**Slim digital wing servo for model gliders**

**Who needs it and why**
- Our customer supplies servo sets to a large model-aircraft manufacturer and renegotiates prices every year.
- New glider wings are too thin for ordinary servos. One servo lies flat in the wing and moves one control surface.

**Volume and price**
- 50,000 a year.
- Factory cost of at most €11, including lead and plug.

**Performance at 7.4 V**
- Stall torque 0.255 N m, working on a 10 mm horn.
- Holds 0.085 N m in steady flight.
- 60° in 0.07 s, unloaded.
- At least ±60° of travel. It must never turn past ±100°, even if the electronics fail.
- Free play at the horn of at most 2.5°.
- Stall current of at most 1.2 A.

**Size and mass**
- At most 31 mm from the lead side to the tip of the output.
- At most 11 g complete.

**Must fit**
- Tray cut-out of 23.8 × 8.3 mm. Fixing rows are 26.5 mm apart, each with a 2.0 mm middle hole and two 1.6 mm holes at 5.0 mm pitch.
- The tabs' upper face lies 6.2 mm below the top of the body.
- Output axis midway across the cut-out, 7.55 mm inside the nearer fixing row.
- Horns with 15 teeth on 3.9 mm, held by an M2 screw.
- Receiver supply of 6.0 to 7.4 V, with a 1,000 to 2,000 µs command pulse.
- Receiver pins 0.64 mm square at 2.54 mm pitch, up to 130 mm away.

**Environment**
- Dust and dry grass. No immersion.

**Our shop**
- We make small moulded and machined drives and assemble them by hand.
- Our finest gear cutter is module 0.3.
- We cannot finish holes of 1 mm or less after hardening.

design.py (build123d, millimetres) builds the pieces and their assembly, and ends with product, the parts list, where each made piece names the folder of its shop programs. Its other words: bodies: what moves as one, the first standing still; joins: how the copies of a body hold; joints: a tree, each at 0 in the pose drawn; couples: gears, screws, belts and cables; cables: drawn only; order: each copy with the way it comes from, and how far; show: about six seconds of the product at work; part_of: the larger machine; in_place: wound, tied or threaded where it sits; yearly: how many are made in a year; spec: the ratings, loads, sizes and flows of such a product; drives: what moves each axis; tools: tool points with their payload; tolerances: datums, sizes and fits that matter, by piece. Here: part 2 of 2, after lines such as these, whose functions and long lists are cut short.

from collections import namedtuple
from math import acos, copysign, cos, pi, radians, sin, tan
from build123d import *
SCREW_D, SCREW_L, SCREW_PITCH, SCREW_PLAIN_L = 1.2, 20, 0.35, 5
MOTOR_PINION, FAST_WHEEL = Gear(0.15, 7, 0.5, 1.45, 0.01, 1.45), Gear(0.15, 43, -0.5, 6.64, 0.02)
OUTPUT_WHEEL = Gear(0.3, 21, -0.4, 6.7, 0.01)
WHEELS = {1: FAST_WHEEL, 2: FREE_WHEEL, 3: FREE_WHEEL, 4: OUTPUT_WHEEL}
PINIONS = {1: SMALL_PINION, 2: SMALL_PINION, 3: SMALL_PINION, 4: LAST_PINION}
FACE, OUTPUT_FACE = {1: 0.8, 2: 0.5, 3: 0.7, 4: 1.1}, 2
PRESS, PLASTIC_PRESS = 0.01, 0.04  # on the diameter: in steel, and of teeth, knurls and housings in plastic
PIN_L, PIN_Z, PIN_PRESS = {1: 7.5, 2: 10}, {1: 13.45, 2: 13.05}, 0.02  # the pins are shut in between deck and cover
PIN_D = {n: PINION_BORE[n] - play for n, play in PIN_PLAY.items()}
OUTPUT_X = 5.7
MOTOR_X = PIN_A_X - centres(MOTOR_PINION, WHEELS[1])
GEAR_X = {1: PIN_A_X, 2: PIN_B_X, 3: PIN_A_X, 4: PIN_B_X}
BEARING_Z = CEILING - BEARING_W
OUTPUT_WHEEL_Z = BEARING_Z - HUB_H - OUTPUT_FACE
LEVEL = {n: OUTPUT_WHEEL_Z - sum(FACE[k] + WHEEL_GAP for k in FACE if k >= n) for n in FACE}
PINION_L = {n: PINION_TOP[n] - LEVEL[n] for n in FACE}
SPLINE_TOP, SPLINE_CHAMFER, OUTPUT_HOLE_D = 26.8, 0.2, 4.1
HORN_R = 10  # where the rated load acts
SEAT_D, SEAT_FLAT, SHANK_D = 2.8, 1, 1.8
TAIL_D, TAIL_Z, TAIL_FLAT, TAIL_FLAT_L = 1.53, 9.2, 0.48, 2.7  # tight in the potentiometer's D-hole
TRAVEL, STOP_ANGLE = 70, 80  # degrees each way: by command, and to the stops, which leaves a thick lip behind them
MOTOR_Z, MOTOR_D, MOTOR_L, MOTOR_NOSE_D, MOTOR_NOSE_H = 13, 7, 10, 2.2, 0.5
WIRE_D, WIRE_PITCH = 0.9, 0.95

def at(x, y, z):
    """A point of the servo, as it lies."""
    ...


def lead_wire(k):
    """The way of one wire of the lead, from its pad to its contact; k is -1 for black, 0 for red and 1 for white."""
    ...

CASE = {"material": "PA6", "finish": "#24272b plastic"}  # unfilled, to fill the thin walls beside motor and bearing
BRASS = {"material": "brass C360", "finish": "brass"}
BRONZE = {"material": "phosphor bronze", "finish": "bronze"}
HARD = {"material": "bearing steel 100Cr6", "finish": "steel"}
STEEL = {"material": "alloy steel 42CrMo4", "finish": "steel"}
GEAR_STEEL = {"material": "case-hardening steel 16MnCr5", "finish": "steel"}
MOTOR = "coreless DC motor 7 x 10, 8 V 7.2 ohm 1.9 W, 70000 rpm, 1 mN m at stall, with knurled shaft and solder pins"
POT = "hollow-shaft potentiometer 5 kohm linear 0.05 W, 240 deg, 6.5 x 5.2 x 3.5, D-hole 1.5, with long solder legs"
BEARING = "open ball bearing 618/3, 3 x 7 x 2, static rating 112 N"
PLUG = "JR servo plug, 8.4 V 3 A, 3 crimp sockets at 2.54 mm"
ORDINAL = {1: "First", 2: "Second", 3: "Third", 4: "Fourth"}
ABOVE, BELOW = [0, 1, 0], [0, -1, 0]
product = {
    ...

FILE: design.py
    "pieces": {
        "Middle case": {"folder": "middle_case", **CASE},
        "Top cover": {"folder": "top_cover", **CASE},
        "Bottom cover": {"folder": "bottom_cover", **CASE},
        "Label": {"folder": "label", "material": "PET", "finish": "#1a1b1d plastic"},
        "Motor pinion": {"folder": "motor_pinion", "material": "PA6", "finish": "white plastic"},
        "First wheel": {"folder": "first_wheel", "material": "acetal (POM)", "finish": "white plastic"},
        "First pinion": {"folder": "first_pinion", **GEAR_STEEL},
        "Second wheel": {"folder": "second_wheel", **STEEL},
        "Second pinion": {"folder": "second_pinion", **GEAR_STEEL},
        "Third wheel": {"folder": "third_wheel", **GEAR_STEEL},
        "Third pinion": {"folder": "third_pinion", **GEAR_STEEL},
        "Fourth wheel": {"folder": "fourth_wheel", **GEAR_STEEL},
        "Fourth pinion": {"folder": "fourth_pinion", **GEAR_STEEL},
        "Output wheel": {"folder": "output_wheel", **GEAR_STEEL},
        "Output shaft": {"folder": "output_shaft", **STEEL, "finish": "nickel"},
        "Bush": {"folder": "bush", **BRONZE},
        "Pin socket": {"folder": "pin_socket", **BRASS},
        "Long pin socket": {"folder": "long_pin_socket", **BRASS},
        "Control board": {"folder": "control_board", "material": "FR4", "finish": "green plastic"},
        "Case screw": {"bought": "thread-forming screw for plastics 1.2 x 20, cross-recess pan head", "material": "steel", "finish": "blackened steel",
                       "threads": [{"male": True, "d": SCREW_D, "pitch": -SCREW_PITCH, "from": [0, 0, -SCREW_PLAIN_L], "to": [0, 0, -SCREW_L]}]},
        "Short gear pin": {"bought": f"steel pin {PIN_D[1]:g} h5 x {PIN_L[1]}, hardened and ground", **HARD},
        "Long gear pin": {"bought": f"steel pin {PIN_D[2]:g} h5 x {PIN_L[2]}, hardened and ground", **HARD},
        "Strain relief": {"bought": "toughened acrylic adhesive, one dab", "material": "acrylic", "finish": "black plastic"},
        "Motor": {"bought": MOTOR, "material": "steel", "finish": "nickel", "grams": 1.4},
        "Motor rotor": {"bought": MOTOR, "material": "steel", "finish": "copper", "grams": 0.3},
        "Potentiometer": {"bought": POT, "material": "PBT-GF30", "finish": "#3f9b4b plastic", "grams": 0.2},
        "Potentiometer rotor": {"bought": POT, "material": "acetal (POM)", "finish": "black plastic", "grams": 0.04},
        "Bearing outer ring": {"bought": BEARING, **HARD, "grams": 0.21},
        "Bearing inner ring": {"bought": BEARING, **HARD, "grams": 0.11},
        "Plug housing": {"bought": PLUG, "material": "PBT-GF30", "finish": "#2e2f31 plastic", "grams": 0.25},
        "Plug contact": {"bought": PLUG, "material": "phosphor bronze", "finish": "gold", "grams": 0.07},
    },
    "bodies": {
        "case": ["Middle case-1"],
        "output": ["Output shaft-1", "Output wheel-1", "Bearing inner ring-1", "Potentiometer rotor-1"],
        **{f"gear {n}": [f"{name} wheel-1", f"{name} pinion-1"] for n, name in ORDINAL.items()},
        "rotor": ["Motor rotor-1", "Motor pinion-1"],
    },
    "joins": [
        *[[f"{name} pinion-1", f"{name} wheel-1", "press"] for name in ORDINAL.values()],
        ["Motor pinion-1", "Motor rotor-1", "press"],
        ["Output wheel-1", "Output shaft-1", "press"],
        ["Potentiometer rotor-1", "Output shaft-1", "press"],
        ["Short gear pin-1", "Middle case-1", "press"],
        ["Long gear pin-1", "Middle case-1", "press"],
        ["Pin socket-1", "Top cover-1", "press"],
        ["Long pin socket-1", "Top cover-1", "press"],
        ["Bearing outer ring-1", "Top cover-1", "press"],  # a light push fit: the output's end float is 0.05, between the cover's shoulder and the bush
        ["Bush-1", "Middle case-1", "press"],
        ["Motor-1", "Middle case-1", "glue"],  # against turning only: its nose is piloted, and the bottom cover backs it
        ["Potentiometer-1", "Middle case-1", "press"],
        ["Control board-1", "Motor-1", "solder"],
        ["Control board-1", "Potentiometer-1", "solder"],
        ["Strain relief-1", "Control board-1", "glue"],  # it sticks to the three wires too
        ["Label-1", "Middle case-1", "glue"],
        ["Label-2", "Middle case-1", "glue"],
    ],
    "joints": [
        {"name": "output", "type": "hinge", "on": "case", "moves": "output", "at": at(OUTPUT_X, 0, BEARING_Z), "axis": ABOVE, "range": [-TRAVEL, TRAVEL]},
        *[{"name": f"gear {n}", "type": "hinge", "on": "case", "moves": f"gear {n}", "at": at(GEAR_X[n], 0, LEVEL[n]), "axis": ABOVE} for n in LEVEL],
        {"name": "rotor", "type": "hinge", "on": "case", "moves": "rotor", "at": at(MOTOR_X, 0, MOTOR_Z), "axis": ABOVE},
    ],
    "couples": [
        {"follows": "gear 4", "drive": "output", "ratio": -OUTPUT_WHEEL.teeth / PINIONS[4].teeth, "between": ["Fourth pinion-1", "Output wheel-1"]},
        *[{"follows": f"gear {n}", "drive": f"gear {n + 1}", "ratio": -WHEELS[n + 1].teeth / PINIONS[n].teeth, "between": [f"{ORDINAL[n]} pinion-1", f"{ORDINAL[n + 1]} wheel-1"]} for n in (3, 2, 1)],
        {"follows": "rotor", "drive": "gear 1", "ratio": -WHEELS[1].teeth / MOTOR_PINION.teeth, "between": ["Motor pinion-1", "First wheel-1"]},
    ],
    "drives": [{"joint": "output", "by": ["Motor-1", "Motor rotor-1"], "rated": 0.085, "peak": 0.255, "speed": 857, "brake": False}],
    # The load acts on a 10 mm horn, which is no piece of the servo: it reaches the shaft through the spline
    "tools": [{"on": "Output shaft-1", "at": at(OUTPUT_X, -HORN_R, SPLINE_TOP), "payload_kg": 0.85}],
    # One rail: 6 to 7.4 V from the receiver, by the red and black wires. It feeds the four-transistor bridge (2 A; the motor stalls at 1 A, and at
    # 1.1 A on full cells of 8.4 V) and the 3.3 V regulator (10 mA: controller and potentiometer). The white wire brings the command pulse.
    # The motor's pins and the potentiometer's legs are soldered straight into the board.
    # There is no brake or stop line: at rest the bridge shorts the motor, and cutting the supply stops the drive.
    "cables": [{"d": WIRE_D, "finish": f"{colour} plastic", "through": lead_wire(k)} for k, colour in ((-1, "black"), (0, "#e0302c"), (1, "#ece8dc"))],
    "order": [
        {"put": ["Middle case-1"]},
        {"put": ["Short gear pin-1", "Long gear pin-1", "Bush-1"], "from": ABOVE, "travel": 10},
        # Pins, bush and teeth get synthetic PTFE grease, NLGI 1, as the gears go on; the stall torque counts on its friction of 0.1
        *[step for n, name in ORDINAL.items() for step in (
            {"group": f"gear {n}", "steps": [{"put": [f"{name} wheel-1"]}, {"put": [f"{name} pinion-1"], "from": ABOVE, "travel": 2}]},
            {"put": [f"@gear {n}"], "from": ABOVE, "travel": 10},
        )],
        {"group": "output", "steps": [
            {"put": ["Output shaft-1"]},
            {"put": ["Bearing inner ring-1", "Bearing outer ring-1"], "from": BELOW, "travel": 15},
            {"put": ["Output wheel-1"], "from": BELOW, "travel": 13},
        ]},
        {"put": ["@output"], "from": ABOVE, "travel": 15},
        {"group": "top", "steps": [{"put": ["Top cover-1"]}, {"put": ["Pin socket-1", "Long pin socket-1"], "from": BELOW, "travel": 9}]},
        {"put": ["@top"], "from": ABOVE, "travel": 14},
        {"put": ["Potentiometer-1", "Potentiometer rotor-1"], "from": BELOW, "travel": 14},  # pressed on housing and rotor at once, with the spline on the anvil
        # Motor and lead are soldered to the board on the bench, the lead threaded through the bottom cover's slot
        {"group": "drive", "steps": [
            {"put": ["Motor-1", "Motor rotor-1"]},
            {"put": ["Motor pinion-1"], "from": ABOVE, "travel": 4},
            {"put": ["Control board-1"], "from": BELOW, "travel": 5},
        ]},
        {"put": ["@drive"], "from": BELOW, "travel": 16},  # the board clocks the motor; the potentiometer's legs are then soldered from below
        {"put": ["Strain relief-1"], "in_place": "poured"},
        {"put": ["Bottom cover-1"], "from": BELOW, "travel": 8},
        {"put": [f"Case screw-{k}" for k in range(1, 5)], "from": ABOVE, "travel": 24},
        {"put": ["Label-1"], "from": [0, 0, 1], "travel": 5},
        {"put": ["Label-2"], "from": [0, 0, -1], "travel": 5},
        # The contacts are crimped to the wires and latched in the housing from behind; the lead comes so
        {"put": ["Plug housing-1", "Plug contact-1", "Plug contact-2", "Plug contact-3"], "from": [0, 0, 1], "travel": 5},
    ],
    "show": [
        {"move": {"output": 60}, "seconds": 1},
        {"move": {"output": -60}, "seconds": 1.5},
        {"move": {"output": TRAVEL}, "seconds": 1.2},
        {"move": {"output": -TRAVEL}, "seconds": 1.3},
        {"move": {"output": 0}, "seconds": 1},
    ],
    # The deck's holes and the pinions' bores set the depth of mesh and the play at the horn.
    # The output wheel's press fit is what keeps the shaft in when a horn is pulled off.
    "tolerances": {
        "Middle case": {"features": [{"at": [GEAR_X[n], 0, LEVEL[n] - 1], "size": [-0.03, 0.03]} for n in PIN_D]},
        **{f"{name} pinion": {"features": [{"at": [0, 0, PINION_L[n] / 2], "size": [-0.015, 0.02]}]} for n, name in ORDINAL.items()},
        "Output shaft": {"features": [{"at": [-SEAT_D / 2, 0, OUTPUT_WHEEL_Z + OUTPUT_FACE / 2 - TAIL_Z], "size": "js7"}]},
        "Output wheel": {"features": [{"at": [-(SEAT_D - PRESS) / 2, 0, OUTPUT_FACE / 2], "size": "JS7"}]},
    },
    # The pieces weigh 8.9 g; the lead's three wires, drawn as cables, add about 1 g
    "spec": {"grams": 9.9, "volts": 7.4, "watts": 7.4, "loads": [{"joint": "output", "newton_metres": 0.255}]},
}
